Inspection crews and rescue teams need a machine that can go where people work but should not be sent: plant rooms after a leak, damaged buildings, rubble and wet ground. Stairs, doors, handles and tools in these places are made for people. They need a full-size walking humanoid robot with two five-fingered hands. It carries its own power, finds its way and shows its operator what it sees.

It works in rain and dust, and will be knocked. No cable may hang outside, where it could snag. A crew changes the battery on site with hand tools. No single fault may defeat the emergency stop.

This is a premium product, configured to order. The maker is a small machine shop for robotics. Its mills have three axes, and tooling has to pay at the volume below.

| Need | Target or limit |
|---|---|
| Yearly volume | 100 |
| Height | 1450 mm |
| Mass with battery | 50 kg |
| Running time | 4 h at a mean 240 W |
| Supply | 48 V |
| Charging | existing 10 A chargers, M16 panel socket |
| Protection | IP65 |
| Payload | 2 kg in each hand, at any reach |
| Reach, shoulder to fingertip | at least 530 mm |
| Doorway, arms hanging | 750 mm clear |
| Step up | 200 mm |
| Ground slope under a foot, any direction | 12 degrees |

The designer's answer:

**What one leg has to carry**

The worst steady load is standing on one leg. I allow 11 kg for a leg, so 39 kg hangs on the standing hip. With the legs about 300 mm apart, its centre lies some 182 mm from the hip's roll axis: 39 × 9.81 × 0.182 = 70 N m. A knee bent 50 degrees stands 157 mm off the line from hip to ankle. With 46 kg above it, it needs 46 × 9.81 × 0.157 = 71 N m. I therefore want a leg drive of 70 N m, with a peak of more than twice that for steps.

For the arm, 2 kg in the palm, 512 mm from the shoulder, gives 10 N m. An arm of 5.2 kg with its centre near 200 mm adds another 10. So the shoulder needs 20 N m.

This settles the joint count. Six joints per leg place the foot freely. Five per arm and one at the waist bring the total to 23. Two more joints at each wrist would be useful, but their motors, gears and bearings alone weigh 0.56 kg. At 437 mm that is 2.4 N m more on a shoulder already at its limit. I leave them out, and the operator turns the body instead.

**One drive in three sizes**

Every joint gets the same pattern of drive: a frameless motor, a hollow reducer, a crossed roller bearing, and its own board with two encoders. A single planetary stage stops near 10:1, which makes 15 N m from the large motor's 1.5. One cycloidal stage with two discs gives 55:1 around a hollow shaft: 1.5 × 55 × 0.85 = 70 N m. The driver limits the peak to 160.

- **Large**, 90 by 62 mm, 70/160 N m: waist, hips and knees.
- **Medium**, 68 by 59 mm, 20/64 N m: shoulder pitch, shoulder roll and elbow.
- **Small**, 56 by 55 mm, 15/45 N m: arm yaw, forearm roll and ankles.

The waist takes the large size because an 8 mm power trunk passes through it, and the medium drive's tube has a 7 mm bore. Hip yaw takes it for the bearing. The knee's 160 N m peak bends that joint, and the medium bearing stands 140 N m of tilt against the large one's 290. At hip pitch, a trunk with arms of 23.6 kg, bent level, asks about 70 N m, shared by two drives. The elbow and arm yaw see about 8 N m from the forearm and load.

**Fitting the hips and ankles**

Yaw could come first, with an upright drive above each leg. That would put at least 62 mm between hip and torso, in a fixed height. I put pitch first instead, with both drives end to end in the pelvis. Their output faces lie 71 mm from the middle, and their cups leave a 10 mm slot for the trunk. Roll follows, and yaw lies in the upper thigh, where it costs no height.

Standing on the toes asks 50 × 9.81 × 0.117 = 57 N m at the ankle. One small drive peaks at 45, and a medium one at 64, which leaves little for walking. A large one would do, but it puts 0.9 kg of motor, gears and bearings at the end of the leg. Two small drives sit in the calf instead. Each turns a 32 mm crank, whose link runs down to the heel, 36 mm behind the ankle. Pulling together they pitch the foot with 33 N m, 101 at peak. Pulling against each other they roll it with 14 and 43. Standing on the foot's edge needs 21, so that too is a peak load.

A link sees 45 / 0.032 = 1400 N. The longer one, 229 mm, would buckle near 1550 N if it were 5 mm thick, so it is 6, which gives 2670. Both are 7075. The foot and its bracket are milled from 7075 as well, and the cross between foot and shank is 42CrMo4 on needle bearings.

**Shells that a three-axis shop can make**

The limbs are curved and hollow. Milling them from solid would take five axes or many set-ups. I have most of them investment cast in A356-T6 with walls of about 3 mm, and 1 mm of stock where we machine seats. At 100 robots a year a wax die is tooling we can carry. Every core must leave in a straight line, so thigh and shank are two half shells each, which also lets them close over their drives. Round pieces such as the forearms, thigh and arm hubs, yaw sleeves and hip cups are turned from 6061. The front cover, helmet and palms are printed in PA12 and need no tools.

Hip roll, knee, shoulder roll and elbow are forks around a drum. One cheek is screwed to the drive. The other runs on a wide, thin bearing, which leaves a hole for the harness.

**Copper through turning joints**

The harness runs inside the limbs, through the hollow drives. At the forks it lies in a flat loop under a cap and winds like a clock spring, so it bends and hardly twists. Where it runs along the axis it must twist, and I buy it for 360 degrees a metre each way. Shoulder pitch turns 160 degrees each way, so it needs at least 0.44 m of free length. Six turns of 22.5 mm radius in a printed cage give 0.85 m. The waist's 150 degrees spread over 870 mm of trunk. Three joints fall short: hip yaw, arm yaw and forearm roll have only about 0.11 m free. At the hip, 90 degrees would twist the harness by 800 degrees a metre, so pins stop hip yaw at 35, which makes 320. Arm yaw and forearm roll turn 120 degrees, and twist theirs by 1100 degrees a metre.

Each leg has a slow fuse link near its branch, and so have the drives of waist, hip pitch and hip yaw. A leg's is 35 A, below its wire's estimated 44 A.

**Power, senses and stop**

240 W for 4 h is 960 Wh, so I buy a pack of 48 V and 20 Ah. It gives 40 A, or 80 A for 10 s. The drives can't all draw full power at once, and the controller shares it out. The pack slides into the torso's left side on acetal rails.

The computer's 40 W goes into the cast back cover, which has fins. The head holds a depth camera and a lidar. The stop button has two channels. Each has a timer of its own, which opens one of two switches in series after 2 s. Until then the drives have power, and the computer makes the robot kneel: its hips sink by some 355 mm, or 180 mm a second. The fingers have worm-geared servos, which hold a load without current.

Torso and head are gasketed. Each drive has its own lip seals, so the limbs may take in water and drain, all but the forearms and hands.

**Putting it together**

Drives are built and closed on the bench. The pelvis takes its three drives, then the hip links and the legs. Each leg stops 41 mm short of home while its harness is threaded through the cheek. The torso frame follows, then the head, the shoulder drives (screwed in from the open front and back), the deck with its boards, the covers and the battery. The arms go on last, but their harnesses have to be wound into the cage before the back cover closes. Encoders are then zeroed and both stop channels tried.

**Check against the brief**

- **Height:** met, 1450 mm.
- **Mass:** missed. My tally is 53.8 kg. It raises one-legged standing to about 75 N m at the hip, above the rating. Walking loads each hip half the time, which is 53 N m as a root mean square. The knee holds a steady bend to about 45 degrees. Some 3.8 kg must come out, plus what a larger pack and any brakes add, first from the castings' heavy places; what they can't give I put to the buyer.
- **Running time:** missed with an aged or cold pack, else to be tested. 960 Wh is exactly 4 h, with nothing in reserve for ageing or cold. It needs a larger pack, sized on an aged, cold one; each tenth more adds 0.56 kg. The bay is full up to the deck and down to the trunk's coil, so that takes denser cells or a larger torso.
- **Supply and charging:** met, 48 V with an M16 socket for 10 A.
- **IP65:** not shown for the hands, else to be tested. The finger servos, their plugs and those on the hand board are unsealed, and need sealed types or a closed hand.
- **Payload:** to be tested. Straight out, the shoulder works at its full 20 N m, with an estimated arm. A heavier one must be lightened, or get a stronger shoulder drive.
- **Reach:** met, 597 mm.
- **Doorway:** met, under 650 mm wide with the arms 8 degrees out.
- **Step of 200 mm:** to be tested. With both hands loaded the knee needs 54 × 9.81 × 0.254 = 135 N m, inside the peak but for seconds only. With the hip above the ankle, that pose bends the ankle 46 degrees, and it has 40. The hips must stay some 55 mm back; whether a leaning trunk balances that has to be worked out, or the ankle needs more pitch.
- **Slope:** missed on one leg, else to be tested. With the leg upright, the ankle's 15 degrees of roll and at least 30 of pitch are enough. On one leg, the leg leans some 12 degrees to bring the foot under the body. That can leave only 3 across a slope, and the trunk has to lean for the rest. The ankle needs at least 12 + 12 = 24 degrees of roll, and more with a bent knee, and so more room in its bracket, its link bearings and the shank's opening.
- **Battery change:** met, with two screws on the right side and the left arm held up. The robot must be laid down or hung first, as it sinks without power.
- **Cables inside:** met, all are drawn within shells and hollow drives.
- **Stop:** two channels, to be tested for single faults. One is known: a computer that runs wild but still feeds its watchdog can move the robot for 2 s, until the switches open.
- **Knocks:** not shown. Shells, head and output bearings have to be worked out for a fall, then tried.
- **Finding its way, showing what it sees:** camera, lidar and radio are in; to be tested.
- **100 a year, premium:** not costed.

Some weak spots stay open. There are no brakes, so a robot without power sinks under motor damping, and may fall on someone. The stop's 2 s for kneeling have to be tried, above all in mid-step; brakes for a lost supply, or for a dead computer that can't make it kneel, have to be worked out, with their mass. In those 2 s all drives are live, so the robot can crush someone who is caught in it, by kneeling or because its computer runs wild. A limit on the drives' speed and torque for that time, which doesn't rely on the computer, has to be worked out too. Hip pitch, shoulder pitch, arm yaw and forearm roll have no hard stops, and only the controller protects their harnesses; they need stops, hip pitch first. Torn at hip pitch, at the waist or at hip yaw, a harness drops the robot, so the last two have hard stops of hardened pins. At the waist, a pin in the cup and one in the collar meet at 173 degrees, where the trunk is twisted by 200 degrees a metre. At hip yaw, two pins in the thigh hub meet the ends of notches in the yaw band at 35 degrees: 0.11 × 360 = 39.6, but the 0.11 m is rough. The pins are sized for the drives' peak of 160 N m, and a run into them at full speed has to be tried. The dowel patterns on the large output flanges leave no room for scatter, and must be worked out again. Some castings have heavy places that are not yet fed, and need feeders or thinner sections. The thumb closes only on the side of the index finger; I have to ask the buyer whether that does for his tools, or add a joint. Motor, reducer and bearing ratings need their suppliers' word. The harnesses through arm yaw and forearm roll twist past their rating and need more free length, and the first harnesses need a life test.

**What must change before release**

None of these changes is in the model that follows. The answer on brakes, the limit on the drives during the stop's 2 s, the arms' longer harnesses, the missing hard stops, the hands' sealing, the large flanges' dowel patterns, the castings' heavy places, the ankle's roll, the larger pack and the mass hold up its release.

design.py (build123d, millimetres) builds the pieces and their assembly, and ends with product, the parts list, where each made piece names the folder of its shop programs. Part 1 of 5:

FILE: design.py
"""Field humanoid, 1450 mm, 50 kg: 23 rotary joints and two five-finger hands.

x is the robot's left, y its back, z up. Limbs are drawn for the left side."""

import math
from collections import defaultdict, namedtuple
from functools import cache

from build123d import *

# Thigh and shank are two shells each, with a hairline seam down the front
# The castings' inside corners are drawn without their R1 fillets
# Screws are A2-70 and go in with medium threadlocker, as do the drives' noses; threadlocker and the liquid gasket of fixed joints aren't drawn

# ---------------------------------------------------------------- skeleton
HEIGHT = 1450
HIP_Z = 806  # hip pitch axis
HIP_FACE = 71  # output faces of the hip pitch drives, from the middle
ROLL_X, ROLL_DROP = 139, 43  # hip roll axis
LEG_X = 152  # hip yaw axis
YAW_Z = 618  # output face of the hip yaw drive
KNEE_Y, KNEE_Z = 10, 411
SHANK = 352  # knee to ankle pitch axis
CROSS_DROP = 22  # ankle pitch axis to ankle roll axis
WAIST_Z = 923  # output face of the waist drive
TORSO_Z, TORSO_HEIGHT = 912, 328
SHOULDER_X, SHOULDER_Y, SHOULDER_Z = 212, 4, 1162
SHOULDER_FACE = 134  # output faces of the shoulder pitch drives
UPPER_ARM, FOREARM = 228, 209  # shoulder to elbow, elbow to wrist
ARM_BACK, ARM_OUT, ELBOW_BENT = 7, 8, 31

# ---------------------------------------------------------------- fits
WALL = 3  # castings
STOCK = 1  # on cast faces that are machined
SLIP, PLAY = 0.04, 0.16  # pilots and bonded seats; spigots of 90 and more
SNUG, TIGHT, FIRM = 0.01, 0.02, 0.06  # press fits: of bearing rings against a shoulder (k5); of outer rings and pins; of bushes
CAM_FIT, SQUEEZE = 0.03, 0.2  # of an eccentric on its shaft; of rubber in its bore
CLAMP = 0.2  # stays open between two pieces that clamp a bearing ring
LEAD = 0.5  # lead-in chamfers
SEAM = 1  # between links that turn on each other
PITCH = {2: 0.4, 2.5: 0.45, 3: 0.5, 4: 0.7, 5: 0.8, 6: 1}
CLEARANCE = {2: 2.4, 2.5: 2.9, 3: 3.4, 4: 4.5, 5: 5.5, 6: 6.6}
COUNTERBORE = {2: 4.5, 2.5: 5, 3: 6.5, 4: 8, 5: 10, 6: 11}
HEADS = {  # across, high
    "ISO4762": {2: (3.8, 2), 2.5: (4.5, 2.5), 3: (5.5, 3), 4: (7, 4), 5: (8.5, 5), 6: (10, 6)},
    "ISO7380": {3: (5.7, 1.65), 4: (7.6, 2.2), 5: (9.5, 2.75), 6: (10.5, 3.3)},
    "ISO10642": {d: (2.24 * d, 0.62 * d) for d in PITCH},
}
CAP, BUTTON, SUNK = HEADS
SINK_RIM = 1  # a countersink runs on so far above its screw's head
INSERTS = {2: 3, 3: 4, 4: 6}  # lengths of heat-set inserts

X, Y, Z = Vector(1, 0, 0), Vector(0, 1, 0), Vector(0, 0, 1)
ADD, CUT, KEEP = Mode.ADD, Mode.SUBTRACT, Mode.INTERSECT
ORIGIN, OVER = Location(), Rot(0, 180, 0)


# ---------------------------------------------------------------- sketches and features
def aim(at, way, across=None):
    """A place at a point, with its z along way and its x along across."""
    return Plane(Vector(at), x_dir=across, z_dir=Vector(way)).location


def polar(r, angle, z=0):
    return Vector(r * math.cos(math.radians(angle)), r * math.sin(math.radians(angle)), z)


def circle_of(count, d, first=0, z=0):
    return [Location(polar(d / 2, first + 360 * k / count, z)) for k in range(count)]


def outline(plane, points):
    """A sketch through corners (u, v) or (u, v, radius)."""
    corners = [Vector(*p[:2]) for p in points]
    runs = []
    for k, (p, here) in enumerate(zip(points, corners)):
        back, on = (corners[k - 1] - here).normalized(), (corners[(k + 1) % len(points)] - here).normalized()
        if len(p) < 3 or not p[2]:
            runs.append([here])
            continue
        half = math.radians(back.get_angle(on)) / 2
        reach, rise = p[2] / math.tan(half), p[2] / math.sin(half) - p[2]
        runs.append([here + back * reach, here + (back + on).normalized() * rise, here + on * reach])
    edges = []
    for run, following in zip(runs, runs[1:] + runs[:1]):
        if len(run) == 3:
            edges.append(Edge.make_three_point_arc(*run))
        if (following[0] - run[-1]).length > 1e-5:
            edges.append(Edge.make_line(run[-1], following[0]))
    return Face(Wire(edges)).moved(plane.location)


def oblong(u0, u1, v0, v1, r=0):
    return [(u0, v0, r), (u1, v0, r), (u1, v1, r), (u0, v1, r)]


def both_sides(points):
    """An outline from its right half."""
    return [*points, *((-p[0], *p[1:]) for p in reversed(points) if p[0])]


ALONG_X, ALONG_Y, ALONG_Z = Plane.YZ, Plane.XZ, Plane.XY  # sketches in (y, z), (x, z) and (x, y)


def pad(plane, points, start, end, mode=ADD):
    """Extrudes an outline between two values of the coordinate that its plane leaves out."""
    way = Y if plane is ALONG_Y else plane.z_dir
    return extrude(outline(plane, points).moved(Location(way * start)), end - start, dir=way, mode=mode)


def spin(profile, place=ORIGIN, mode=ADD):
    """Revolves a profile of (radius, z) about the z of a place."""
    return revolve(outline(Plane.XZ, profile).moved(place), Axis(place), mode=mode)


def post(d, start, end, place=ORIGIN, mode=ADD):
    return spin(oblong(0, d / 2, start, end), place, mode)


def ring(bore, d, start, end, lead=0):
    """The profile of a ring, with lead-ins on its four edges."""
    a, b = bore / 2, d / 2
    if not lead:
        return [(a, start), (b, start), (b, end), (a, end)]
    return [(a + lead, start), (b - lead, start), (b, start + lead), (b, end - lead), (b - lead, end), (a + lead, end), (a, end - lead), (a, start + lead)]


ON_X = aim((0, 0, 0), X, Y)
SECTION_COUNTS = (10, 12, 14, 16, 20, 24, 30, 36)  # lofts through so many sections run without ripples


def even(rows, step=14):
    """Rows at even steps, on curves that pass through the given ones and never overshoot them."""
    steps = [math.hypot(b[0] - a[0], max(abs(v - u) for u, v in zip(a[1:4], b[1:4]))) for a, b in zip(rows, rows[1:])]
    rates = [[(v - u) / h for u, v in zip(a, b)] for a, b, h in zip(rows, rows[1:], steps)]
    slopes = [rates[0], *([2 * p * q / (p + q) if p * q > 0 else 0 for p, q in zip(a, b)] for a, b in zip(rates, rates[1:])), rates[-1]]
    out, count = [], next(n for n in SECTION_COUNTS if n >= sum(steps) / step)
    for i in range(count):
        s, k = i * sum(steps) / (count - 1), 0
        while k < len(steps) - 1 and s > steps[k]:
            s, k = s - steps[k], k + 1
        t, h = s / steps[k], steps[k]
        out.append([(1 + 2 * t) * (1 - t) ** 2 * a + t * (1 - t) ** 2 * h * p + t * t * (3 - 2 * t) * b + t * t * (t - 1) * h * q
                    for a, b, p, q in zip(rows[k], rows[k + 1], slopes[k], slopes[k + 1])])
    return out


def inset(rows, wall):
    """The rows of the room inside a wall."""
    out = []
    for k, row in enumerate(rows):
        a, b = rows[max(k - 1, 0)], rows[min(k + 1, len(rows) - 1)]
        side, front, rear = (wall * math.hypot(1, (b[i] - a[i]) / (b[0] - a[0])) for i in (1, 2, 3))
        out.append((row[0], row[1] - side, row[2] + front, row[3] - rear, *(max(r - wall, 2) for r in row[4:])))
    return out


def round_end(z, r, half_width, corner):
    """Rows that close a limb downward round an axis at height z."""
    return [(z - p.Y, half_width, -p.X, p.X, corner, corner) for p in (polar(r, a) for a in (0, 20, 38, 54, 68, 82))]


def sections(rows, inner=None, plane=Plane.XY, step=14):
    """Sketches for a loft through rows (z, half width, front, rear, front radius, rear radius); with inner, only from that x outward."""
    out = []
    for z, w, front, rear, a, b in even(rows, step):
        a, b = (min(r, w - 0.4, (rear - front) / 2 - 0.4) for r in (a, b))
        half = [(w, front, a), (w, rear, b)]
        out.append(outline(plane.offset(z), both_sides(half) if inner is None else [(inner, front), *half, (inner, rear)]))
    return out


def ovals(rows, power, step=12):
    """Sketches for a loft through rows (z, half width, front, rear): a power of 2 gives ellipses, a higher one fuller curves."""
    out = []
    for z, w, front, rear in even(rows, step):
        unit = [p / (abs(p.X) ** power + abs(p.Y) ** power) ** (1 / power) for p in (polar(1, 95 + 15 * k) for k in range(24))]
        points = [Vector(w * p.X, (front + rear + (rear - front) * p.Y) / 2, z) for p in unit]
        out.append(Face(Wire([Edge.make_spline(points, periodic=True, parameters=list(range(25)))])))
    return out


# ---------------------------------------------------------------- machined features
# A cut lies about the z of its place, from top down to bottom, and the tool comes from +z.
# kind: drill, ream, tap, sink (drilled and countersunk), mill (flat floor), bore (a fit), pocket (size is an outline), window (a pocket with a lead-in), face (all above bottom).
Cut = namedtuple("Cut", "kind place size top bottom island", defaults=[0])
# Screws of one size. A place is where the head bears; grip is what the screw clamps.
Screws = namedtuple("Screws", "standard d length grip places")
# A casting: its outer form, its cores with the way that each leaves, the parting plane of its die, and its cuts.
Casting = namedtuple("Casting", "form cores parting cuts")


def shifted(place, screws):
    return screws._replace(places=[place * p for p in screws.places])


def moved(place, cuts):
    return [cut._replace(place=place * cut.place) for cut in cuts]


def passed(screws, sunk=0, beyond=0.5):
    """Clearance holes, countersunk, or counterbored from so far above the head's seat."""
    d, deep = screws.d, -screws.grip - beyond
    holes = [Cut("sink" if screws.standard == SUNK else "drill", p, CLEARANCE[d], 0, deep) for p in screws.places]
    wide, floor = (round(HEADS[SUNK][d][0] + 2 * SINK_RIM), SINK_RIM - 0.1) if screws.standard == SUNK else (COUNTERBORE[d], 0)
    return [Cut("mill", p, wide, sunk, floor) for p in screws.places if sunk] + holes


def inserted(screws):
    """Holes for heat-set inserts in a printed piece."""
    return [Cut("drill", p, screws.d + 1, 0.5 - screws.grip, -screws.length - 1) for p in screws.places]


def tapped(screws, through=0):
    """Tapped holes that run on past the screws' tips, or right through a wall of that thickness."""
    bottom = -screws.grip - through if through else -screws.length - 1.5 * PITCH[screws.d]
    return [Cut("tap", p, screws.d, -screws.grip, bottom) for p in screws.places]


def drilled_to(cut):
    """Where the full diameter of a tap drill or a reamer's drill ends."""
    return cut.bottom - (2.2 * PITCH[cut.size] if cut.kind == "tap" else 0.8)


def tool_room(cut):
    """What a cut takes away."""
    if cut.kind == "face":
        return Solid.make_box(900, 900, cut.top - cut.bottom, Plane((-450, -450, cut.bottom))).moved(cut.place)
    if cut.kind == "pocket":
        return Solid.extrude(outline(Plane.XY.offset(cut.bottom), cut.size), Z * (cut.top - cut.bottom)).moved(cut.place)
    if cut.kind == "window":
        (u0, v0, r), _, (u1, v1, _), _ = cut.size
        rims = [outline(Plane.XY.offset(z), oblong(u0 - k, u1 + k, v0 - k, v1 + k, r + k)).outer_wire() for z, k in ((cut.bottom, 0), (cut.top - 2 * LEAD, 0), (cut.top + 0.1, 2 * LEAD + 0.1))]
        return Solid.make_loft(rims, True).moved(cut.place)
    r, top, bottom = cut.size / 2, cut.top, cut.bottom
    profile = [(cut.island / 2, bottom), (r, bottom), (r, top), (cut.island / 2, top)]
    if cut.kind == "tap":
        core = r - PITCH[cut.size] / 2
        profile = [(0, drilled_to(cut) - 0.36 * core), (core, drilled_to(cut)), (core, bottom), (r, bottom), (r, top + 0.3), (0, top + 0.3)]
    elif cut.kind == "ream":
        profile = [(0, drilled_to(cut) - 0.36 * r), (r - 0.1, drilled_to(cut)), (r - 0.1, bottom), (r, bottom), (r, top + 0.3), (0, top + 0.3)]
    elif cut.kind == "sink":
        head = HEADS[SUNK][next(d for d in CLEARANCE if CLEARANCE[d] == cut.size)][0] / 2
        profile = [(0, bottom), (r, bottom), (r, top - head + r), (head + SINK_RIM, top + SINK_RIM), (0, top + SINK_RIM)]
    elif cut.kind == "bore":
        profile = [(0, bottom), (r, bottom), (r, top - LEAD), (r + LEAD + 0.1, top + 0.1), (0, top + 0.1)]
    return Solid.revolve(outline(Plane.XZ, profile), 360, Axis.Z).moved(cut.place)


def machine(cuts):
    """Takes the cuts off the part that is being built, the large ones first."""
    for kinds in (("face",), ("pocket",), ("mill",), ("bore", "window"), ("drill", "sink"), ("tap", "ream")):
        if rooms := [tool_room(cut) for cut in cuts if cut.kind in kinds]:
            add(rooms, mode=CUT)


def cast(casting):
    """Starts a part as a casting, and machines it."""
    add(casting.form)
    for core, _ in casting.cores:
        add(core, mode=CUT)
    machine(casting.cuts)


def solid(feature, *sizes):
    """One feature as a body of its own."""
    with BuildPart() as part:
        feature(*sizes)
    return part.part


def flipped(cuts):
    """The same cuts on the other side of the plane x = 0."""
    def other(place):
        p, (across, way) = place.position, (place.x_axis.direction, place.z_axis.direction)
        return aim((-p.X, p.Y, p.Z), (-way.X, way.Y, way.Z), (-across.X, across.Y, across.Z))
    return [c._replace(place=other(c.place), size=[(p[0], -p[1], *p[2:]) for p in c.size] if c.kind == "pocket" else c.size) for c in cuts]


def radial(place, r, z, angles):
    """Places on a cylinder, looking outward."""
    return [place * aim(polar(r, a, z), polar(1, a), Z) for a in angles]


# ---------------------------------------------------------------- drives
# One pattern in three sizes. The output face is z = 0 and the drive lies toward -z: output bearing, reducer, motor, floor, board, cover.
# The reducer is one cycloidal stage with two discs: its ratio is their number of lobes, and the ring has one pin more. At 85 % it gives:
#   large   56 pins of 2.5 on a circle of 73, throw 0.5;  1.5 N m x 55 = 70 N m; the driver limits the peak to 160; 4900 rpm = 534 deg/s
#   medium  40 pins of 2.5 on 53, throw 0.5;  0.62 and 2 N m x 39 = 20 and 66 N m; 2600 rpm = 400 deg/s
#   small   50 pins of 1.5 on 43, throw 0.3;  0.37 and 1.1 N m x 49 = 15 and 45 N m; 4100 rpm = 502 deg/s
# The output bearings bear static tilting moments of 290, 140 and 85 N m; the screws that clamp their inner rings lift at 540, 150 and 110.
Drive = namedtuple("Drive", "name d rollers seal gear stack stator_bore balls hub tube pilot recess board face out_screw out_count out_circle "
                            "mount_screw mount_circle mount_angle notch horn cable lead ratio rated peak speed")
LARGE = Drive("large", 90, (60, 76, 8), (64, 76), 16, 17, 52, (17, 26), 26, 14, (17, 5), 68, 66, 51, 5, 6, 40, 5, 79, 45, 14, (8, 18.5), 6, 5, 55, 70, 160, 530)
MEDIUM = Drive("medium", 68, (40, 56, 8), (44, 52), 14, 16, 38, (12, 21), 18, 8, (17, 5), 50, 41, 37, 4, 4, 30, 4, 59, 45, 9, (5, 12.5), 4, 3, 39, 20, 64, 400)
SMALL = Drive("small", 56, (30, 46, 8), (34, 42), 12, 14, 31, (12, 21), 18, 8, (13, 3), 42, 41, 30, 4, 4, 22, 3, 49, 20, 9, (5, 12.5), 4, 3, 49, 15, 45, 500)
SEAL_WIDTH, BALL_WIDTH, CUP_FLOOR, BOARD_ROOM, COVER_THICK = 4, 5, 7, 6, 2
PAD_THICK, BOARD_THICK = 0.5, 1.6
NOSE_PITCH, NOSE_THREAD = 0.75, 5
AIR_GAP, LEAD_HOLE, TUBE_GAP = 0.4, 4.5, 0.5
CARRIER_PLATE, CARRIER_SPIGOT = 3, 3
WAVE_FREE, WAVE_FITTED = 0.8, 0.6  # heights of the wave washer that preloads the rotor's bearings
TUBE_SEAL, TUBE_COLLAR = (4, 3), (1, 3)  # larger than the tube, and wide
TUBE_BUSH, TUBE_PLAY = (6, 3.5), 0.08  # the tube's rear bearing: larger than the tube, and standing out of the cover
RELIEF = 2.5  # in the cup's floor, under the board's soldered wire ends
DUCT_WALL, DUCT_HIGH, DUCT_END = 0.9, 4.7, {"large": 38, "medium": 27, "small": 27}
HORN_TURN, HORN_LONG, HORN_GRIP = -110, 8, 5
RING_PIN = (5, 5, 3)  # two take the ring gear's torque into the cup; a screw in their thread jacks them out
CUP_PIN = (10, 3)  # two take the cup's torque into its link: long, and standing out
Stations = namedtuple("Stations", "flange bearing gear motor floor board rim rear")  # the z of each one's rear face


def stations(size):
    bearing = -SEAM - SEAL_WIDTH - 1 - size.rollers[2]
    motor = bearing - size.gear - size.stack
    floor = motor - CUP_FLOOR
    return Stations(bearing + CARRIER_SPIGOT + CLAMP, bearing, bearing - size.gear, motor, floor, floor - PAD_THICK - BOARD_THICK, floor - BOARD_ROOM, floor - BOARD_ROOM - COVER_THICK)


def output_screws(size, grip):
    """They pass through link and flange into the steel carrier, and so clamp the output bearing's inner ring."""
    length = 2 * math.floor((grip - stations(size).bearing + CARRIER_PLATE - 1) / 2)
    return Screws(CAP, size.out_screw, length, grip, circle_of(size.out_count, size.out_circle, 180 / size.out_count * (size.out_count == 4), grip))


def planet_pins(size):
    """Between the output screws. The carrier's pins enter these holes from behind, and the link's dowels from the front."""
    return circle_of(size.out_count // 2, size.out_circle, 30 if size.out_count == 6 else 90)


def dowel_holes(size, grip):
    """In a link that lies on the output face."""
    return [Cut("ream", p, size.out_screw, grip, -0.5) for p in planet_pins(size)]


def output_holes(size, grip):
    return [*passed(output_screws(size, grip)), *dowel_holes(size, grip)]


def carrier_screws(size):
    """They hold flange and carrier together on the output bearing until the link's screws join them."""
    d = size.out_screw - 1
    return Screws(CAP, d, 12, -stations(size).flange - d - 0.5, circle_of(size.out_count // 2, size.out_circle, 90 * (size.out_count == 6), -d - 0.5))


def ring_pins(size):
    """On the outside of the cup."""
    return radial(ORIGIN, size.d / 2, stations(size).bearing - size.gear / 2, (90, 270))


def mount_screws(size, grip, standard=SUNK):
    a, z = size.mount_angle, stations(size).rear - grip
    places = [aim(polar(size.mount_circle / 2, t, z), -Z, X) for t in (a, 180 - a, 180 + a, -a)]
    return Screws(standard, size.mount_screw, 2 * math.floor((grip + COVER_THICK + 8) / 2), grip + COVER_THICK, places)


def cup_pins(size):
    """On the drive's rear face, looking into the drive."""
    return circle_of(2, size.mount_circle, 90, stations(size).rear)


def cup_pin_holes(size, drive=ORIGIN, deep=CUP_PIN[1]):
    """In the floor that a drive stands on, reamed from its seat."""
    return [Cut("ream", drive * p, size.mount_screw, 0, -deep - 0.5) for p in cup_pins(size)]


def floor_holes(size, grip, standard=SUNK, drive=ORIGIN):
    """Right through the floor that a drive stands on, from outside: for its screws and its dowels."""
    screws = shifted(drive, mount_screws(size, grip, standard))._replace(grip=grip)
    return [*passed(screws), *(Cut("ream", drive * p * OVER, size.mount_screw, grip, -0.5) for p in cup_pins(size))]


def board_screws(size):
    return Screws(CAP, 2, 6, PAD_THICK + BOARD_THICK, [aim((0, s * (size.board / 2 - 3), stations(size).board), -Z, X) for s in (1, -1)])


def lead_radius(size):
    """Where the motor's leads enter the board."""
    return size.board / 2 - 4


def lead_ends(size):
    """The motor's leads pass through the floor from the board to the winding, outside the rotor."""
    return Vector(-lead_radius(size), 0, stations(size).floor), Vector(-size.stator_bore / 2 - 3, 0, stations(size).motor)


def ball_bore(size):
    """The outer rings of the rotor's bearings slide in it."""
    return size.balls[1] + SNUG


def cup_profile(size):
    z, r, ball = stations(size), size.d / 2, ball_bore(size) / 2
    thread, seat = -SEAM - NOSE_THREAD - 2 * NOSE_PITCH, z.motor - BALL_WIDTH - WAVE_FITTED
    return [(r - 2, -SEAM), (r - LEAD, -SEAM), (r, -SEAM - LEAD), (r, z.rim + LEAD), (r - LEAD, z.rim), (size.recess / 2, z.rim), (size.recess / 2, z.floor),
            (ball - 1.5, z.floor), (ball - 1.5, seat), (ball, seat), (ball, z.motor - 0.3), (ball + 0.3, z.motor),
            (r - 5.5, z.motor), (r - 5.5, z.motor + 3), (r - 4, z.motor + 3), (r - 4, z.gear - LEAD), (r - 3.5, z.gear), (r - 2.5, z.gear), (r - 2.5, thread), (r - 2, thread)]


def cup_cuts(size):
    z, r = stations(size), size.d / 2
    notch = Cut("pocket", aim((0, 0, z.floor), -Z, X), oblong(size.recess / 2 - 7, r + 6, -size.notch / 2, size.notch / 2, 4), BOARD_ROOM + 1, 0)
    pins = [Cut("ream", p * OVER, size.mount_screw, -COVER_THICK, CUP_PIN[1] - CUP_PIN[0]) for p in cup_pins(size)]
    reliefs = [Cut("pocket", notch.place, solder_room(size), BOARD_ROOM + 1, -RELIEF), Cut("mill", notch.place * Pos(-lead_radius(size), 0), LEAD_HOLE + RELIEF, 1, -RELIEF)]
    return [notch, *reliefs, cable_way(*lead_ends(size), LEAD_HOLE, 2, 2), *tapped(mount_screws(size, 6)), *tapped(board_screws(size)), *pins, *(Cut("ream", p, RING_PIN[0], 0, -3.5) for p in ring_pins(size))]


def solder_room(size, beyond=0):
    """Round the joints of the supply and CAN wires."""
    half = size.notch / 2 + 2
    return oblong(size.board / 2 - size.lead - 3.5, size.board / 2 + 0.2 + beyond, -half, half, 3)


def cover_cuts(size):
    holes = [(ORIGIN, size.tube + TUBE_BUSH[0]), *((p, size.mount_screw) for p in cup_pins(size))]
    return [Cut("ream", Pos(p.position.X, p.position.Y), d, COVER_THICK, -0.5) for p, d in holes]


def duct_start(size):
    return (size.tube + TUBE_BUSH[0]) / 2 + 2


def make_drive_cover(size):
    """Shuts the board's room; the drive's four screws clamp it on liquid gasket. Its slot takes the lead duct."""
    with BuildPart() as part:
        with BuildSketch():
            Circle(size.d / 2 - 0.3)
            add(outline(Plane.XY, oblong(duct_start(size), size.d, -size.notch / 2, size.notch / 2, 1)), mode=CUT)
            with Locations(*((p.position.X, p.position.Y) for p in mount_screws(size, 0).places)):
                Circle(size.mount_screw / 2 + 0.15, mode=CUT)
        extrude(amount=COVER_THICK)
        machine(cover_cuts(size))
    return part.part


def horn(size):
    """The mouth of the lead duct's horn, looking out; z = 0 is the drive's rear face."""
    return aim((size.horn[1], 2, 2.3), polar(1, HORN_TURN, -1)) * Pos(0, 0, HORN_LONG)


def rim_mouth(size):
    """The duct's other mouth, in the cup's notch. In front of it the cable folds back while the drive slides into a drum."""
    return aim((DUCT_END[size.name], 0, (BOARD_ROOM + COVER_THICK) / 2), X, Y)


def make_lead_duct(size, horned=True):
    """A trough from the cup's notch to a slanted horn, whose grommet grips the cable. The cores are potted in it, and a mouth that isn't used is potted shut."""
    half, high, wall, end, bore = size.notch / 2 - 0.1, BOARD_ROOM + COVER_THICK, size.board / 2 + 0.5, DUCT_END[size.name], size.horn[0]
    with BuildPart() as part:
        post(bore + 2, -HORN_LONG, 0, horn(size))
        pad(ALONG_Z, oblong(0, end, -end, end), -high, 0, KEEP)
        pad(ALONG_Z, oblong(duct_start(size) + 0.1, end, -half, half, 1), 0, DUCT_HIGH, ADD if horned else Mode.REPLACE)
        pad(ALONG_Z, oblong(wall, end, -half, half, 1), DUCT_HIGH, high)
        pad(ALONG_Z, oblong(0, duct_start(size) + 1.7, -end, end), DUCT_HIGH - 1, high, CUT)  # passes the rotor's sensor
        pad(ALONG_Z, oblong(size.horn[1], wall, DUCT_WALL - half, half - DUCT_WALL, 1), DUCT_WALL, high, CUT)
        post(size.cable + 0.2, wall - end - 1, 1, rim_mouth(size), CUT)
        if horned:
            spin([(0, 1), (bore / 2, 1), (bore / 2, -HORN_GRIP), (size.cable / 2, -HORN_GRIP), (size.cable / 2, -HORN_LONG - 2), (0, -HORN_LONG - 2)], horn(size), CUT)
    return part.part


def make_drive_cup(size):
    with BuildPart() as part:
        spin(cup_profile(size))
        machine(cup_cuts(size))
    return part.part


def nose_profile(size):
    """Its pilot centres it in the bore that holds the ring gear, and it clamps the output bearing's outer ring on the ring gear."""
    r, seat, seal, end, lip = size.d / 2, size.rollers[1] / 2 - SNUG / 2, size.seal[1] / 2, stations(size).bearing + CLAMP, -SEAM - SEAL_WIDTH
    pilot = r - 2.5 - (SLIP if size is LARGE else SLIP / 2)
    return [(seal + 0.3, -SEAM), (r - 2, -SEAM), (r - 2, -SEAM - NOSE_THREAD), (pilot, -SEAM - NOSE_THREAD), (pilot, end + LEAD), (pilot - LEAD, end), (seat + 0.3, end),
            (seat, end + 0.3), (seat, lip - 1), (seal - 2, lip - 1), (seal - 2, lip), (seal, lip), (seal, -SEAM - 0.3)]


def nose_cuts(size):
    """For a pin spanner."""
    return [Cut("drill", p, 2, -SEAM, -SEAM - 3) for p in circle_of(2, (size.d - 5 + size.seal[1]) / 2)]


def make_drive_nose(size):
    with BuildPart() as part:
        spin(nose_profile(size))
        machine(nose_cuts(size))
    return part.part


def flange_profile(size):
    r, end, (pilot, deep), tube = size.rollers[0] / 2 + SNUG / 2, stations(size).flange, size.pilot, size.tube / 2 + SLIP / 2
    shoulder, land, pilot, face = stations(size).bearing + size.rollers[2], size.seal[0] / 2, pilot + SLIP, size.face / 2
    return [(pilot / 2 + 0.3, 0), (face - 0.3, 0), (face, -0.3), (face, -SEAM), *[(land - LEAD, -SEAM)] * (land - LEAD > face), (land, -SEAM - LEAD), (land, shoulder), (r, shoulder), (r, end + LEAD), (r - LEAD, end),
            (tube, end), (tube, -deep), (pilot / 2, -deep), (pilot / 2, -0.3)]


def flange_cuts(size):
    thick = -stations(size).flange
    return [*passed(output_screws(size, 0)._replace(grip=thick)), *(Cut("ream", p, size.out_screw, 0, -thick - 0.5) for p in planet_pins(size)), *passed(carrier_screws(size), size.out_screw - 0.5)]


def make_output_flange(size):
    with BuildPart() as part:
        spin(flange_profile(size))
        machine(flange_cuts(size))
    return part.part


def cam_seat(size):
    return size.balls[0] - 0.5


def ball_seat(size):
    return size.balls[0] + SNUG


def shaft_profile(size):
    z, r, bore, hub, cam = stations(size), ball_seat(size) / 2, (size.tube + TUBE_GAP) / 2, size.hub / 2 - SLIP / 2, cam_seat(size) / 2
    tail, front, nose = z.floor + 0.2, z.gear - BALL_WIDTH + 1, z.bearing - CARRIER_PLATE - 0.5
    return [(bore, nose), (cam - 0.3, nose), (cam, nose - 0.3), (cam, z.gear + 1.5), (r, z.gear + 1.2), (r, front), (r + 1.2, front), (r + 1.2, front - 0.6),
            (hub, front - 0.6), (hub, z.motor + 0.6), (r + 1.2, z.motor + 0.6), (r + 1.2, z.motor), (r, z.motor), (r, tail + 0.3), (r - 0.3, tail), (bore, tail)]


def make_rotor_shaft(size):
    with BuildPart() as part:
        spin(shaft_profile(size))
    return part.part


def tube_profile(size):
    """Its collar squares it on the back of the output flange."""
    z, r, (more, wide) = stations(size), size.tube / 2, TUBE_COLLAR
    rear, front = z.rear - 2, -size.pilot[1]
    return [(r - 0.5, rear), (r - 0.2, rear), (r, rear + LEAD), (r, z.flange - wide), (r + more / 2, z.flange - wide), (r + more / 2, z.flange), (r, z.flange), (r, front), (r - 0.5, front)]


def make_cable_tube(size):
    """Leads the harness through the rotor, and the output's angle back to the board."""
    return turned(tube_profile(size))


def tube_bush_profile(size):
    """z = 0 is the drive's rear face. From the inside: flange, seat of the lip seal, plain bearing, and a rounded lip that keeps the harness off the tube's edge."""
    r, out, seal, land, lip = (size.tube + TUBE_BUSH[0] + FIRM) / 2, TUBE_BUSH[1], (size.tube + TUBE_SEAL[0]) / 2, (size.tube + TUBE_PLAY) / 2, size.tube / 2 - 0.75
    top = TUBE_SEAL[1]
    return [(seal + 0.3, top), (r + 1, top), (r + 1, COVER_THICK), (r, COVER_THICK), (r, LEAD - out), (r - LEAD, -out), (lip, -out, 1), (lip, 1.2 - out), (land, 1.2 - out), (land, -0.3), (land + 0.3, 0), (seal, 0), (seal, top - 0.3)]


def make_tube_bush(size):
    return turned(tube_bush_profile(size))


def make_stator(size):
    z, r, bore = stations(size), size.d / 2 - 4 - SLIP / 2, size.stator_bore / 2
    with BuildPart() as part:
        spin(ring(2 * bore, 2 * r, z.motor + 3, z.gear - 3))
        spin(oblong(bore + 1, r - 2.5, z.motor + 0.5, z.gear - 0.5, 1.5))
    return part.part


def make_rotor(size):
    z, r, web = stations(size), size.stator_bore / 2 - AIR_GAP, stations(size).gear - BALL_WIDTH + 0.4
    rim = max(r - 4, size.balls[1] / 2 + 2.5)
    with BuildPart() as part:
        spin([(size.hub / 2, z.motor + 2), (r, z.motor + 2), (r, z.gear - 2), (rim, z.gear - 2), (rim, web), (size.hub / 2, web)])
    return part.part


def make_ring_gear(size):
    """The reducer's case with its ring of pins; its rear wall carries the rotor's front bearing."""
    z, r, ball, teeth = stations(size), size.d / 2 - 2.5 - SLIP / 2, ball_bore(size) / 2, size.rollers[1] / 2 - 1.5
    with BuildPart() as part:
        spin([(teeth, z.bearing), (r, z.bearing), (r, z.gear), (ball + 2, z.gear), (ball + 2, z.gear - 4), (ball, z.gear - 4), (ball, z.gear + 1),
              (ball - 2, z.gear + 1), (ball - 2, z.gear + 2), (teeth, z.gear + 2)])
        machine([Cut("drill", p, RING_PIN[0], 0, -RING_PIN[1] - LEAD) for p in ring_pins(size)])
    return part.part


def make_eccentric(size):
    """The twin eccentric with its needle cages; its throw is left off"""
    z = stations(size)
    with BuildPart() as part:
        spin(ring(cam_seat(size) - CAM_FIT, cam_seat(size) + 7, z.gear + 2.3, z.bearing - CARRIER_PLATE - 0.5))
        spin(ring(cam_seat(size) - CAM_FIT, cam_seat(size) + 3, z.gear + 1.5, z.gear + 2.3))
    return part.part


def carrier_holes(size):
    own, link = carrier_screws(size), output_screws(size, 0)._replace(grip=-stations(size).flange)
    return [cut for screws in (own, link) for cut in tapped(screws._replace(grip=screws.grip + CLAMP), CARRIER_SPIGOT + CARRIER_PLATE)]


def make_carrier(size):
    """The reducer's output: carrier plate with spigot and drive pins, posts, and the two discs on them; their lobes are left off"""
    z, bore, lobes = stations(size), cam_seat(size) + 7.4, size.rollers[1] - 3.4
    back, front = z.gear + 2.3, z.bearing - CARRIER_PLATE - 0.3
    with BuildPart() as part:
        spin(ring(size.tube + 2, size.rollers[0] + 4, z.bearing - CARRIER_PLATE, z.bearing))
        spin(ring(size.tube + 2, size.rollers[0] - SNUG, z.bearing, z.bearing + CARRIER_SPIGOT))
        for place in planet_pins(size):
            post(size.out_screw + TIGHT, z.bearing, z.flange / 2, place)
        for place in circle_of(2 * size.out_count, (bore + lobes) / 2, 90 / size.out_count):
            post(size.gear / 2 - 1, back, z.bearing, place)
        for start, end in ((back, (back + front) / 2 - 0.1), ((back + front) / 2 + 0.1, front)):
            spin(ring(bore, lobes, start, end))
        machine([cut._replace(kind="drill") for cut in carrier_holes(size)])
    return part.part


def make_ring(bore, d, width):
    """A bought ring that stands on z = 0."""
    with BuildPart() as part:
        spin(ring(bore, d, 0, width))
    return part.part


def make_inner_ring(bore, d, width):
    return make_ring(bore, bore + 2.9 + 2 * (d > 26), width)


def make_outer_ring(bore, d, width):
    return make_ring(bore + 3 + 2 * (d > 26), d, width)


def make_lip_seal(size):
    shaft, r = size.seal[0] / 2 - SQUEEZE, size.seal[1] / 2 + SQUEEZE / 2
    with BuildPart() as part:
        spin([(r, 0), (r, SEAL_WIDTH), (shaft + 0.5, SEAL_WIDTH), (shaft, 1.5), (shaft + 0.6, 0.6), (shaft + 1.4, 3), (r - 1.2, 3), (r - 1.2, 0)])
    return part.part


def make_tube_seal(size):
    shaft, r, wide = size.tube / 2 - SQUEEZE, (size.tube + TUBE_SEAL[0] + SQUEEZE) / 2, TUBE_SEAL[1]
    with BuildPart() as part:
        spin([(r, 0), (r, wide), (r - 0.7, wide), (r - 0.7, 0.8), (shaft + 1, 0.8), (shaft + 0.5, 2.5), (shaft, 1.9), (shaft + 0.5, 0)])
    return part.part


def board_blank(size, bore, thick):
    with BuildPart() as part:
        with BuildSketch():
            Circle(size.board / 2)
            Circle(bore / 2, mode=CUT)
            with GridLocations(1, size.board - 6, 1, 2):
                Circle(1.1, mode=CUT)
        extrude(amount=thick)
    return part.part


def wire_holes(size):
    """x, y and diameter of the board's holes for plus and minus, and for the motor's three leads."""
    core, d = (2.3, 1.6) if size is LARGE else (1.5, 1.2)
    return [(size.board / 2 - 2.9, s * (core + 1.6), core) for s in (1, -1)], [(p.X - lead_radius(size), p.Y, d) for p in (polar(d / 2 + 0.65, a) for a in (120, 0, 240))]


def make_driver_board(size):
    with BuildPart() as part:
        add(board_blank(size, size.tube + 1, BOARD_THICK))
        machine([Cut("drill", Pos(x, y), d, BOARD_THICK, 0) for holes in wire_holes(size) for x, y, d in holes])
    return part.part


def make_thermal_pad(size):
    with BuildPart() as part:
        add(board_blank(size, size.balls[1] - 3, PAD_THICK))
        pad(ALONG_Z, solder_room(size, 5), -1, 1, CUT)
        r = (LEAD_HOLE + RELIEF) / 2
        pad(ALONG_Z, oblong(-size.board, r - lead_radius(size), -r, r, r - 0.5), -1, 1, CUT)
    return part.part


# ---------------------------------------------------------------- connectors
# Sealed, keyed and latched, with two crimped power contacts and a CAN pair. A socket's mouth is at z = 0 and its latch on +x; contacts and seals are left off
Plug = namedtuple("Plug", "name wide thick nose grip back amps")  # back: of its socket, behind the nose; amps: lasting, and twice that for a minute
LARGE_PLUG, MEDIUM_PLUG, SMALL_PLUG = Plug("large", 26, 15, 14, 20, 12, 45), Plug("medium", 20, 12, 12, 16, 10, 30), Plug("small", 16, 9, 9, 13, 8, 15)
Socket = namedtuple("Socket", "name plugs long screws spigot", defaults=[None, 0])
PLUG_WALL, PLUG_GAP, CATCH, SPIGOT_LONG, SPIGOT_FIT = 1.5, 2, (0.9, -4.5), 6, 0.18  # CATCH: high, and its z


def single_socket(name, plug, screw=None, spigot=0):
    """It lies on a broad side under one screw (standard, d, length), or stands with its spigot in the bore of a hub."""
    long = plug.nose + plug.back
    return Socket(name, [plug], long, screw and Screws(*screw, plug.thick, [aim((plug.wide / 2 - 3, -plug.thick / 2, plug.back / 2 - long), -Y, X)]), spigot)


def splitter(name, plugs, long, screw, spots):
    """Its sockets stand side by side on edge."""
    return Socket(name, plugs, long, Screws(CAP, *screw, plugs[0].wide, [aim((plugs[0].wide / 2, *spot), X, Y) for spot in spots]))


HIP_SPLITTER = splitter("Hip splitter", [LARGE_PLUG, *[MEDIUM_PLUG] * 3, LARGE_PLUG], 26, (3, 30), [(22, -21), (-22, -21)])
ANKLE_SPLITTER = splitter("Ankle splitter", [SMALL_PLUG] * 2, 32, (3, 20), [(5, -27), (-5, -27)])
YAW_SOCKET, BAY_SOCKET = single_socket("Yaw socket", MEDIUM_PLUG, (BUTTON, 3, 16)), single_socket("Bay socket", SMALL_PLUG, (CAP, 2, 12))
THIGH_SOCKET, ARM_SOCKET = single_socket("Thigh socket", LARGE_PLUG, spigot=12), single_socket("Arm socket", SMALL_PLUG, spigot=7)
LEG_FUSE, LEAD_FUSE, ANKLE_FUSE = 35, 20, 15  # amperes, in the plus core of a leg's harness, of a large drive's lead and of an ankle drive's lead
BUILT_IN = {HIP_SPLITTER.name: f", a slow fuse link in each way: {LEG_FUSE} A for each leg, {LEAD_FUSE} A for the waist and each hip pitch",
            YAW_SOCKET.name: f", with a slow {LEAD_FUSE} A fuse link",
            ANKLE_SPLITTER.name: f", a {ANKLE_FUSE} A fuse link in each way, CAN terminated with 240R"}


def socket_thick(socket):
    return sum(plug.thick + PLUG_GAP for plug in socket.plugs) - PLUG_GAP


def mouths(socket):
    before = [sum(plug.thick + PLUG_GAP for plug in socket.plugs[:k]) for k in range(len(socket.plugs))]
    return [Pos((socket.plugs[0].wide - plug.wide) / 2, y + (plug.thick - socket_thick(socket)) / 2) for plug, y in zip(socket.plugs, before)]


def nose_outline(plug, play=0):
    """One corner is cut off as a key."""
    x, y = (size / 2 - PLUG_WALL + play for size in (plug.wide, plug.thick))
    return [(-x, -y, 1), (x, -y, 1), (x, y, 1), (y - x, y), (-x, 0)]


def make_plug(plug):
    x, y, (high, catch) = plug.wide / 2, plug.thick / 2, CATCH
    latch = [(x - 1, 1), (x + high + 0.2, 1), (x + high + 0.2, catch - 0.1), (x + 0.3, catch - 0.1), (x + 0.3, catch - 0.6), (x + high + 1.2, catch - 2.5), (x + high + 1.2, plug.grip - 4),
             (x + high + 0.2, plug.grip - 4), (x + high + 0.2, 2.5), (x - 1, 2.5)]
    with BuildPart() as part:
        pad(ALONG_Z, oblong(-x, x, -y, y, 2.5), 0, plug.grip)
        chamfer(part.edges().group_by(Axis.Z)[-1], 2)
        pad(ALONG_Z, nose_outline(plug), 0.2 - plug.nose, 0)
        pad(ALONG_Y, latch, -1.8, 1.8)
    return part.part


def make_socket(socket):
    x, y, (high, catch) = socket.plugs[0].wide / 2, socket_thick(socket) / 2, CATCH
    with BuildPart() as part:
        pad(ALONG_Z, oblong(-x, x, -y, y, 2.5), -socket.long, 0)
        for plug, mouth in zip(socket.plugs, mouths(socket)):
            extrude(outline(Plane(mouth), nose_outline(plug, 0.05)), plug.nose, dir=-Z, mode=CUT)
            pad(ALONG_Y, [(x - 1, catch), (x + high, catch), (x + high, catch + 0.5), (x, catch + 3), (x - 1, catch + 3)], mouth.position.Y - 1.8, mouth.position.Y + 1.8)
        if socket.spigot:
            r, end = (socket.spigot + SPIGOT_FIT) / 2, -socket.long - SPIGOT_LONG
            spin([(0, -socket.long), (r, -socket.long), (r, end + LEAD), (r - LEAD, end), (0, end)])
        else:
            machine(passed(socket.screws))
    return part.part


# ---------------------------------------------------------------- forks and caps
# A fork's one cheek is screwed to the output flange; the other runs in a wide support bearing in the drum's floor.
# The harness leaves the horn of the drive's lead duct through that bearing, and lies in a loop under the cap.
# Forks are drawn about z, with the drive's output toward +z.
Fork = namedtuple("Fork", "size gap web seat recess cap screws support")
SUPPORTS = {"6710": (50, 62, 6), "6707": (35, 44, 5)}
LEG_FORK = Fork(LARGE, 35, 6, 50, 62, (77, 77), 8, "6710")
SHOULDER_FORK = Fork(MEDIUM, 37, 4.5, 48.5, 58, (72, 80), 6, "6707")
ELBOW_FORK = Fork(MEDIUM, 33.5, 4.5, 42.5, 58, (72, 72), 6, "6707")
CAP_THICK, CAP_EDGE = 2, 3.5
DRUM_FLOOR, SPOT = 7, 0.5  # SPOT: stock on both sides of a driven cheek's web
BUSH_D, BUSH_TOP = 20, 8.5
BUSH = [(6.5, -4.3), (7, -4.8), (8.2, -4.8), (8.5 + SNUG / 2, -4.5), (8.5 + SNUG / 2, 0), (9.5, 0), (9.5, 1), (9.7, 1), (BUSH_D / 2 + FIRM / 2, 1.3), (BUSH_D / 2 + FIRM / 2, BUSH_TOP - 1.2),
        (11.3, BUSH_TOP - 1.2), (11.3, BUSH_TOP), (7.5, BUSH_TOP), (6.5, BUSH_TOP - 1)]


def cheek_bore(fork):
    """The seat of the support bush; the other cheek is spot-faced through it."""
    return fork.size.face + 1


def support_bush_profile(fork):
    (bore, _, wide), seat, top = SUPPORTS[fork.support], (cheek_bore(fork) + FIRM) / 2, fork.web
    journal, inside, end = (bore - TIGHT) / 2, bore / 2 - 1.5, 0.2 - wide
    return [(inside, end), (journal - LEAD, end), (journal, end + LEAD), (journal, 0.5), (seat - LEAD, 0.5), (seat, 0.5 + LEAD), (seat, top), (inside - 0.3, top), (inside - 1, top - 0.7), (inside - 1, top - 1.5), (inside, top - 1.5)]


def make_support_bush(fork):
    """Pressed into the cheek, it floats in the support bearing; a puller hooks behind its lip."""
    return turned(support_bush_profile(fork))


def make_pilot_bush():
    """Centres a link on an output flange; its rim stands clear of the web, for a puller."""
    with BuildPart() as part:
        spin(BUSH)
    return part.part


def cap_holes(fork):
    wide, high = (d / 2 - CAP_EDGE for d in fork.cap)
    first = 180 / fork.screws if fork.screws == 8 else 0
    return [(wide * p.X, high * p.Y) for p in (polar(1, first + 360 * k / fork.screws) for k in range(fork.screws))]


def cap_screws(fork):
    """On the cap, which lies on z = 0."""
    return Screws(SUNK, 2, 6, CAP_THICK, [Pos(x, y, CAP_THICK) for x, y in cap_holes(fork)])


def make_joint_cap(fork):
    with BuildPart() as part:
        with BuildSketch():
            Circle(fork.cap[0] / 2) if fork.cap[0] == fork.cap[1] else Ellipse(fork.cap[0] / 2, fork.cap[1] / 2)
        extrude(amount=CAP_THICK)
        machine(passed(cap_screws(fork)))
    return part.part

def cheek_room(fork, place, driven):
    """The core of the room under a cap."""
    floor = fork.gap + fork.web + SPOT * driven
    with BuildPart() as core:
        spin([(0, floor), (fork.recess / 2, floor, 1.5), (fork.recess / 2, 90), (0, 90)], place)
    return core.part


def cheek_cuts(fork, place, driven):
    """Cap seat, cap screws and the seat of the bush; the driven cheek is spot-faced for the output flange and for the heads of its screws."""
    seat, top = place * Pos(0, 0, fork.seat), fork.gap + fork.web
    cuts = [Cut("mill", seat, max(fork.cap) + 8, 5, 0), *tapped(shifted(seat, cap_screws(fork)))]
    if not driven:
        return [*cuts, Cut("bore", place, cheek_bore(fork), top, fork.gap - 0.5)]
    inside = [Cut("mill", place * OVER, cheek_bore(fork) - 0.6, 2 * SPOT - fork.gap, -fork.gap), Cut("ream", place * OVER, BUSH_D, -fork.gap, -top - 1)]  # in one set-up with the other cheek's bore
    return [*cuts, *inside, Cut("mill", place, cheek_bore(fork), top + 2 * SPOT, top), *moved(place * Pos(0, 0, fork.gap), output_holes(fork.size, fork.web))]


def support_seat(fork, place):
    """In the floor of a drum; the place looks out of that floor."""
    face, (_, d, wide) = fork.gap - SEAM, SUPPORTS[fork.support]
    return [Cut("bore", place, d - SNUG, face, face - wide), Cut("mill", place, d - 3, face, -stations(fork.size).rear - fork.gap - 1.5)]


def cable_way(start, end, d, before=8, after=8):
    """A slanted hole through two points."""
    way = (Vector(start) - Vector(end))
    return Cut("drill", aim(start, way), d, before, -way.length - after)


def cheek_way(fork, inward, ends, d, after):
    """A cable way that comes out at a cheek's inner face, and a second drill from the fork's gap that takes off its feather edge."""
    way = (ends[1] - ends[0]).normalized()
    along, lip = (way - inward * way.dot(inward)).normalized(), ends[0] + (inward - way * way.dot(inward)).normalized() * d / 2
    edge = lip - way * (fork.gap + lip.dot(inward)) / way.dot(inward)
    return [cable_way(*ends, d, 4, after), Cut("drill", aim(edge - along * d / 8, inward * 2 - along * 3), round(0.6 * d), d, -0.3 * d)]


# ---------------------------------------------------------------- pelvis; its origin is the middle of the hip pitch axis
PELVIS_END, PELVIS_BORE, PELVIS_TOP, NECK_BORE = 64, 118, 71, 106
PELVIS_RIM, PELVIS_BELLY, PELVIS_BEAD = 62.5, 66, 65  # radii
PELVIS_NECK = [(5, 58, -61, 61, 8, 8), (30, 60, -63.5, 63.5, 35, 35), (52, 62.5, -63.5, 63.5, 56, 56), (PELVIS_TOP + STOCK, 62, -62, 62, 62, 62)]
HIP_DRIVE = aim((HIP_FACE, 0, 0), X, Y)
WAIST_DRIVE = Pos(0, 0, WAIST_Z - HIP_Z)
CUP_TURN = {"left hip pitch": 72, "right hip pitch": 216, "waist": 120}  # so that the drives' leads head for the splitter
SEAT_FLOOR = 4  # leaves a slot of 10 between the hip cups
CUP_END = stations(LARGE).rear - SEAT_FLOOR
CUP_BORE = LARGE.d + 0.1
WAIST_RIM = PELVIS_TOP - (WAIST_Z - HIP_Z)  # underside of the black ring, from the waist drive's face
RIM_SCREWS = Screws(SUNK, 4, 12, 5.5, radial(ORIGIN, PELVIS_BORE / 2 + 5.5, -13, range(72, 400, 36)))  # about a hip drive; the first two are sunk in the neck
RING_SCREWS = Screws(CAP, 4, 20, 12, circle_of(6, 115, 30, WAIST_RIM + 12))  # about the waist drive
COLLAR_TOP = TORSO_Z - WAIST_Z
COLLAR_SCREWS = Screws(CAP, 5, 14, 6, circle_of(6, 120, 30, COLLAR_TOP + 6))
TURNED = Rot(0, 0, 180)  # from the left side to the right

CUP_INSIDE = [(CUP_BORE / 2 + 2, CUP_END), (32, CUP_END, 1), (32, CUP_END + SEAT_FLOOR), (CUP_BORE / 2, CUP_END + SEAT_FLOOR)]
HIP_CUP = [(CUP_BORE / 2 + LEAD, -SEAM), (55, -SEAM), (55.5, -1.5), (55.5, -5), (61, -5), (62, -6), (62, -7), (PELVIS_BORE / 2 - PLAY / 2, -7), (PELVIS_BORE / 2 - PLAY / 2, -18.5),
           (PELVIS_BORE / 2 - LEAD, -19), (47.5, -19), (47.5, CUP_END + LEAD), *CUP_INSIDE, (CUP_BORE / 2, -SEAM - LEAD)]
WAIST_CUP = [(CUP_BORE / 2 + LEAD, WAIST_RIM + 18), (61.5, WAIST_RIM + 18), (62, WAIST_RIM + 17.5), (62, WAIST_RIM), (NECK_BORE / 2 - PLAY / 2, WAIST_RIM), (NECK_BORE / 2 - PLAY / 2, WAIST_RIM - 4.5),
             (NECK_BORE / 2 - LEAD, WAIST_RIM - 5), (47.5, WAIST_RIM - 5), (47.5, CUP_END + LEAD), *CUP_INSIDE, (CUP_BORE / 2, WAIST_RIM + 17.5)]
COLLAR_BORE = 100
COLLAR = [(BUSH_D / 2, 6), (COLLAR_BORE / 2 - 1, 6), (COLLAR_BORE / 2 - PLAY / 2, 5), (COLLAR_BORE / 2 - PLAY / 2, COLLAR_TOP), (70, COLLAR_TOP), (71, COLLAR_TOP - 1), (71, COLLAR_TOP - 7),
          (64, COLLAR_TOP - 12), (63, COLLAR_TOP - 16), (57, COLLAR_TOP - 16), (57, COLLAR_TOP - 10.5), (46, COLLAR_TOP - 10.5), (46, 0), (BUSH_D / 2, 0)]
HIP_CUP_CUTS = [*floor_holes(LARGE, SEAT_FLOOR), *tapped(RIM_SCREWS)]
# The waist's hard stop: a pin in the cup and one in the collar, half a turn apart, meet at 173 degrees in the collar's recess
WAIST_STOP, WAIST_STOP_R = (6, 16), 53.2
CUP_STOP = Location(polar(WAIST_STOP_R, 180 - CUP_TURN["waist"], WAIST_RIM + 7.8))
COLLAR_STOP = Location(polar(WAIST_STOP_R, 0, COLLAR_TOP - 16.2))
WAIST_CUP_CUTS = [*floor_holes(LARGE, SEAT_FLOOR), *passed(RING_SCREWS, 6.5), Cut("ream", CUP_STOP, WAIST_STOP[0], 10.2, -0.3)]
COLLAR_CUTS = [*output_holes(LARGE, 6), *tapped(COLLAR_SCREWS), Cut("ream", COLLAR_STOP, WAIST_STOP[0], 16.2, 5)]
# A box on the back of the pelvis holds the splitter for legs, hips and waist, behind a lid
BOX_HALF, BOX_LOW, BOX_TOP, BOX_SEAT, BOX_SILL, BOX_Y = 45, -46, 41, 54, -29, 84
HIP_SPLITTER_AT = aim((0, BOX_SEAT + LARGE_PLUG.wide / 2, -14), Z, Y)
LID_AT = aim((0, BOX_Y, (BOX_LOW + BOX_TOP) / 2), Y, X)
LID = (2 * BOX_HALF, BOX_TOP - BOX_LOW)
LID_SCREWS = Screws(BUTTON, 3, 8, CAP_THICK, [Pos(u * (LID[0] / 2 - 3.5), v * (LID[1] / 2 - 3.5), CAP_THICK) for u in (1, -1) for v in (1, -1)])
# The trunk to the splitter is gripped under the waist drive, and from there it is free to twist as far as the deck
TRUNK, BOOT_R = 8, (LARGE.tube + TUBE_BUSH[0]) / 2
WAIST_BOOT = [(BOOT_R, 0), (BOOT_R + 1.5, 0), (BOOT_R + 1.5, -7, 2), (TRUNK / 2, -7), (TRUNK / 2, -TUBE_BUSH[1]), (BOOT_R, -TUBE_BUSH[1])]
WAIST_GUIDE = [(5, -7), (6.1, -7), (6.5 + FIRM / 2, -6.5), (6.5 + FIRM / 2, 0), (10, 0), (10, 3), (5, 3, 4)]


def turned(profile, cuts=()):
    with BuildPart() as part:
        spin(profile)
        machine(cuts)
    return part.part


def make_hip_cup():
    return turned(HIP_CUP, HIP_CUP_CUTS)


def make_waist_cup():
    return turned(WAIST_CUP, WAIST_CUP_CUTS)


def make_lid(size, screws):
    with BuildPart() as part:
        with BuildSketch():
            RectangleRounded(*size, 4)
        extrude(amount=CAP_THICK)
        machine(passed(screws))
    return part.part


def make_waist_collar():
    return turned(COLLAR, COLLAR_CUTS)


@cache
def pelvis_casting():
    end = PELVIS_END + STOCK
    with BuildPart() as form:
        with BuildSketch(Plane.XY.rotated((-80, 0, 0))):
            with BuildLine():
                ThreePointArc((-end, PELVIS_RIM), (0, PELVIS_BELLY), (end, PELVIS_RIM))
                Polyline((-end, PELVIS_RIM), (-end, 0), (end, 0), (end, PELVIS_RIM))
            make_face()
        revolve(axis=Axis.X)
        loft(sections(PELVIS_NECK))
        for side in (ORIGIN, TURNED):
            spin([(0, 50), (PELVIS_RIM - 1, 50), (PELVIS_BEAD, 53), (PELVIS_BEAD, end), (0, end)], side * ON_X * Rot(0, 0, 10))
        pad(ALONG_Y, oblong(-BOX_HALF, BOX_HALF, BOX_LOW, BOX_TOP, 4), 30, BOX_Y + STOCK)
    with BuildPart() as box:
        pad(ALONG_Y, oblong(WALL - BOX_HALF, BOX_HALF - WALL, BOX_LOW + WALL, BOX_TOP - WALL, 10), 20, 120)
        pad(ALONG_Y, oblong(-BOX_HALF, BOX_HALF, BOX_LOW, BOX_SILL), 0, BOX_SEAT, CUT)
    cores = [(solid(post, PELVIS_BORE - 2 * STOCK, 0, 120, side * ON_X), way) for side, way in ((ORIGIN, X), (TURNED, -X))]
    cores += [(solid(post, NECK_BORE - 2 * STOCK, 10, 120), Z), (box.part, Y)]
    cuts = [Cut("face", ORIGIN, 0, PELVIS_TOP + 5, PELVIS_TOP), Cut("bore", ORIGIN, NECK_BORE, PELVIS_TOP, PELVIS_TOP - 6), *tapped(shifted(WAIST_DRIVE, RING_SCREWS))]
    for side in (ORIGIN, TURNED):
        cuts += [Cut("face", side * ON_X, 0, PELVIS_END + 5, PELVIS_END), Cut("bore", side * ON_X, PELVIS_BORE, PELVIS_END, PELVIS_END - 13)]
        screws = shifted(side * HIP_DRIVE, RIM_SCREWS)
        cuts += passed(screws._replace(places=screws.places[:2]), 14) + passed(screws._replace(places=screws.places[2:]))
    cuts += [Cut("face", LID_AT, 0, 5, 0), *tapped(shifted(LID_AT, LID_SCREWS)), *tapped(shifted(HIP_SPLITTER_AT, HIP_SPLITTER.screws), 9)]
    cuts.append(Cut("drill", OVER, 4, PELVIS_BELLY + 1, PELVIS_BORE / 2 - 2))  # a drain
    return Casting(form.part, cores, Plane((0, 0, 0), z_dir=Y), cuts)


def machined(casting):
    with BuildPart() as part:
        cast(casting)
    return part.part


def make_pelvis():
    return machined(pelvis_casting())


# ---------------------------------------------------------------- hip link; same origin
ROLL_AXIS = aim((ROLL_X, 0, -ROLL_DROP), Y, -Z)
HIP_LINK = [(HIP_FACE - STOCK, 54, -54, 54, 54, 54), (90, 51.5, -66, 50, 42, 42), (115, 46, -84, 41, 24, 24), (139, 41, -88, 28, 10, 12), (168, 38, -78, 6, 6, 6)]
HIP_ROOM = [(HIP_FACE + 6, 33, -140, 47, 3, 28), (95, 33, -140, 43, 3, 24), (115, 33, -140, 36, 3, 16), (140, 33, -140, 22, 3, 6)]
HOOD_END, CHEEK_R, ROLL_DRUM = 152, 56, 100
SIDEWAYS = Plane((0, 0, 0), x_dir=Y, z_dir=X)
LEG_WAY, ARM_WAY = 8, 5  # the slanted cable ways, which leave the rooms under the caps along their loops
HIP_CABLE = [Vector(149, -46.5, -18), Vector(137, -39.5, -2)]
HIP_INSET = [(HOOD_END, 7.5), (HOOD_END + 10, 4), (HOOD_END + 11, 8, 2), (HOOD_END + 3, 18, 3), (HOOD_END, 19)]
HIP_RELIEF = [(HIP_FACE + 6, -50), (ROLL_X, -50), (ROLL_X, 8), (HIP_FACE + 6, 20)]  # between the cheeks; its top leaves a ledge on each
LOOP_WALL, LOOP_FLOOR, LOOP_END, LOOP_DRAIN, BOND = 1.5, -33, 120, 4, 0.1  # the guard under the hip pitch loop: its wall, lowest z, outer x, drain and glue line


@cache
def hip_link_casting():
    gap, seat = LEG_FORK.gap, LEG_FORK.seat + STOCK
    with BuildPart() as form:
        loft(sections(HIP_LINK, plane=SIDEWAYS))
        spin([(0, -seat), (40, -seat), (42, -47), (53, -42, 4), (CHEEK_R, -36.5), (CHEEK_R, 36.5), (53, 42, 4), (42, 47), (40, seat), (0, seat)], ROLL_AXIS)
    with BuildPart() as room:
        pad(ALONG_Y, [(HIP_FACE + 6, -150), (240, -150), (240, 60), (HOOD_END, 60), (HOOD_END, -ROLL_DROP), (HIP_FACE + 6, -ROLL_DROP + 20)], -gap, gap - SPOT)
        post(ROLL_DRUM + 2 * SEAM, -gap, gap - SPOT, ROLL_AXIS)
        pad(ALONG_Y, HIP_RELIEF, -gap, gap - SPOT)
        loft(sections(HIP_ROOM, plane=SIDEWAYS))
    flange = HIP_DRIVE * OVER
    screws = output_screws(LARGE, 6)
    cuts = [Cut("face", flange, 0, 5, 0), Cut("ream", flange, BUSH_D, 0, -6.5), *(Cut("drill", flange * Pos(p.position.X, p.position.Y), CLEARANCE[5], 0, -6.5) for p in screws.places),
            *cheek_cuts(LEG_FORK, ROLL_AXIS, True), *cheek_cuts(LEG_FORK, ROLL_AXIS * OVER, False), *cheek_way(LEG_FORK, Y, HIP_CABLE, LEG_WAY, 34)]
    cuts += [Cut("ream", flange * p, LARGE.out_screw, 0, -6.5) for p in planet_pins(LARGE)]
    cuts += [Cut("drill", HIP_DRIVE * p, 6, HOOD_END - HIP_FACE + 2, 45) for p in screws.places if p.position.Y > 1]  # for the driver
    cores = [(room.part, -Z), (cheek_room(LEG_FORK, ROLL_AXIS, True), Y), (cheek_room(LEG_FORK, ROLL_AXIS * OVER, False), -Y)]
    return Casting(form.part, cores, Plane((0, 0, 0), z_dir=Y), cuts)


def make_hip_link():
    return machined(hip_link_casting())


def make_hip_inset():
    """Closes the end of the hood, just clear of the drum."""
    with BuildPart() as part:
        pad(ALONG_Y, HIP_INSET, -31, 31)
    return part.part


def make_hip_loop_guard():
    """Keeps the harness's loop off the roll drum. Its sides are bonded to the cheeks with epoxy, against their ledges and the flange."""
    gap, (flange, half, *_) = LEG_FORK.gap - BOND, HIP_ROOM[0]
    with BuildPart() as part:
        pad(ALONG_Y, HIP_RELIEF, -gap, gap - SPOT)
        pad(ALONG_Y, oblong(HIP_FACE, LOOP_END, LOOP_FLOOR, CHEEK_R), -gap, gap, KEEP)
        post(ROLL_DRUM + 2 * SEAM, -CHEEK_R, CHEEK_R, ROLL_AXIS, CUT)
        with BuildPart(mode=CUT):
            pad(ALONG_Y, oblong(HIP_FACE, ROLL_X, LOOP_FLOOR + LOOP_WALL, CHEEK_R), -half, half)
            post(ROLL_DRUM + 2 * (SEAM + LOOP_WALL), -CHEEK_R, CHEEK_R, ROLL_AXIS, CUT)
        post(LOOP_DRAIN, -1, LOOP_WALL + 1, Pos(flange + LOOP_DRAIN, 0, LOOP_FLOOR), CUT)
        for p in output_screws(LARGE, 6).places:  # the link's two lowest screws come out through it, and the others need only the driver's way
            post(COUNTERBORE[LARGE.out_screw] if p.position.Y < -1 else LARGE.out_screw, 0, LOOP_END - HIP_FACE, HIP_DRIVE * p, CUT)
    return part.part


# ---------------------------------------------------------------- roll housing and yaw sleeve; the origin is the middle of the roll axis
YAW_OFFSET = LEG_X - ROLL_X
YAW_DRIVE = aim((YAW_OFFSET, 0, YAW_Z - HIP_Z + ROLL_DROP), -Z, -X)
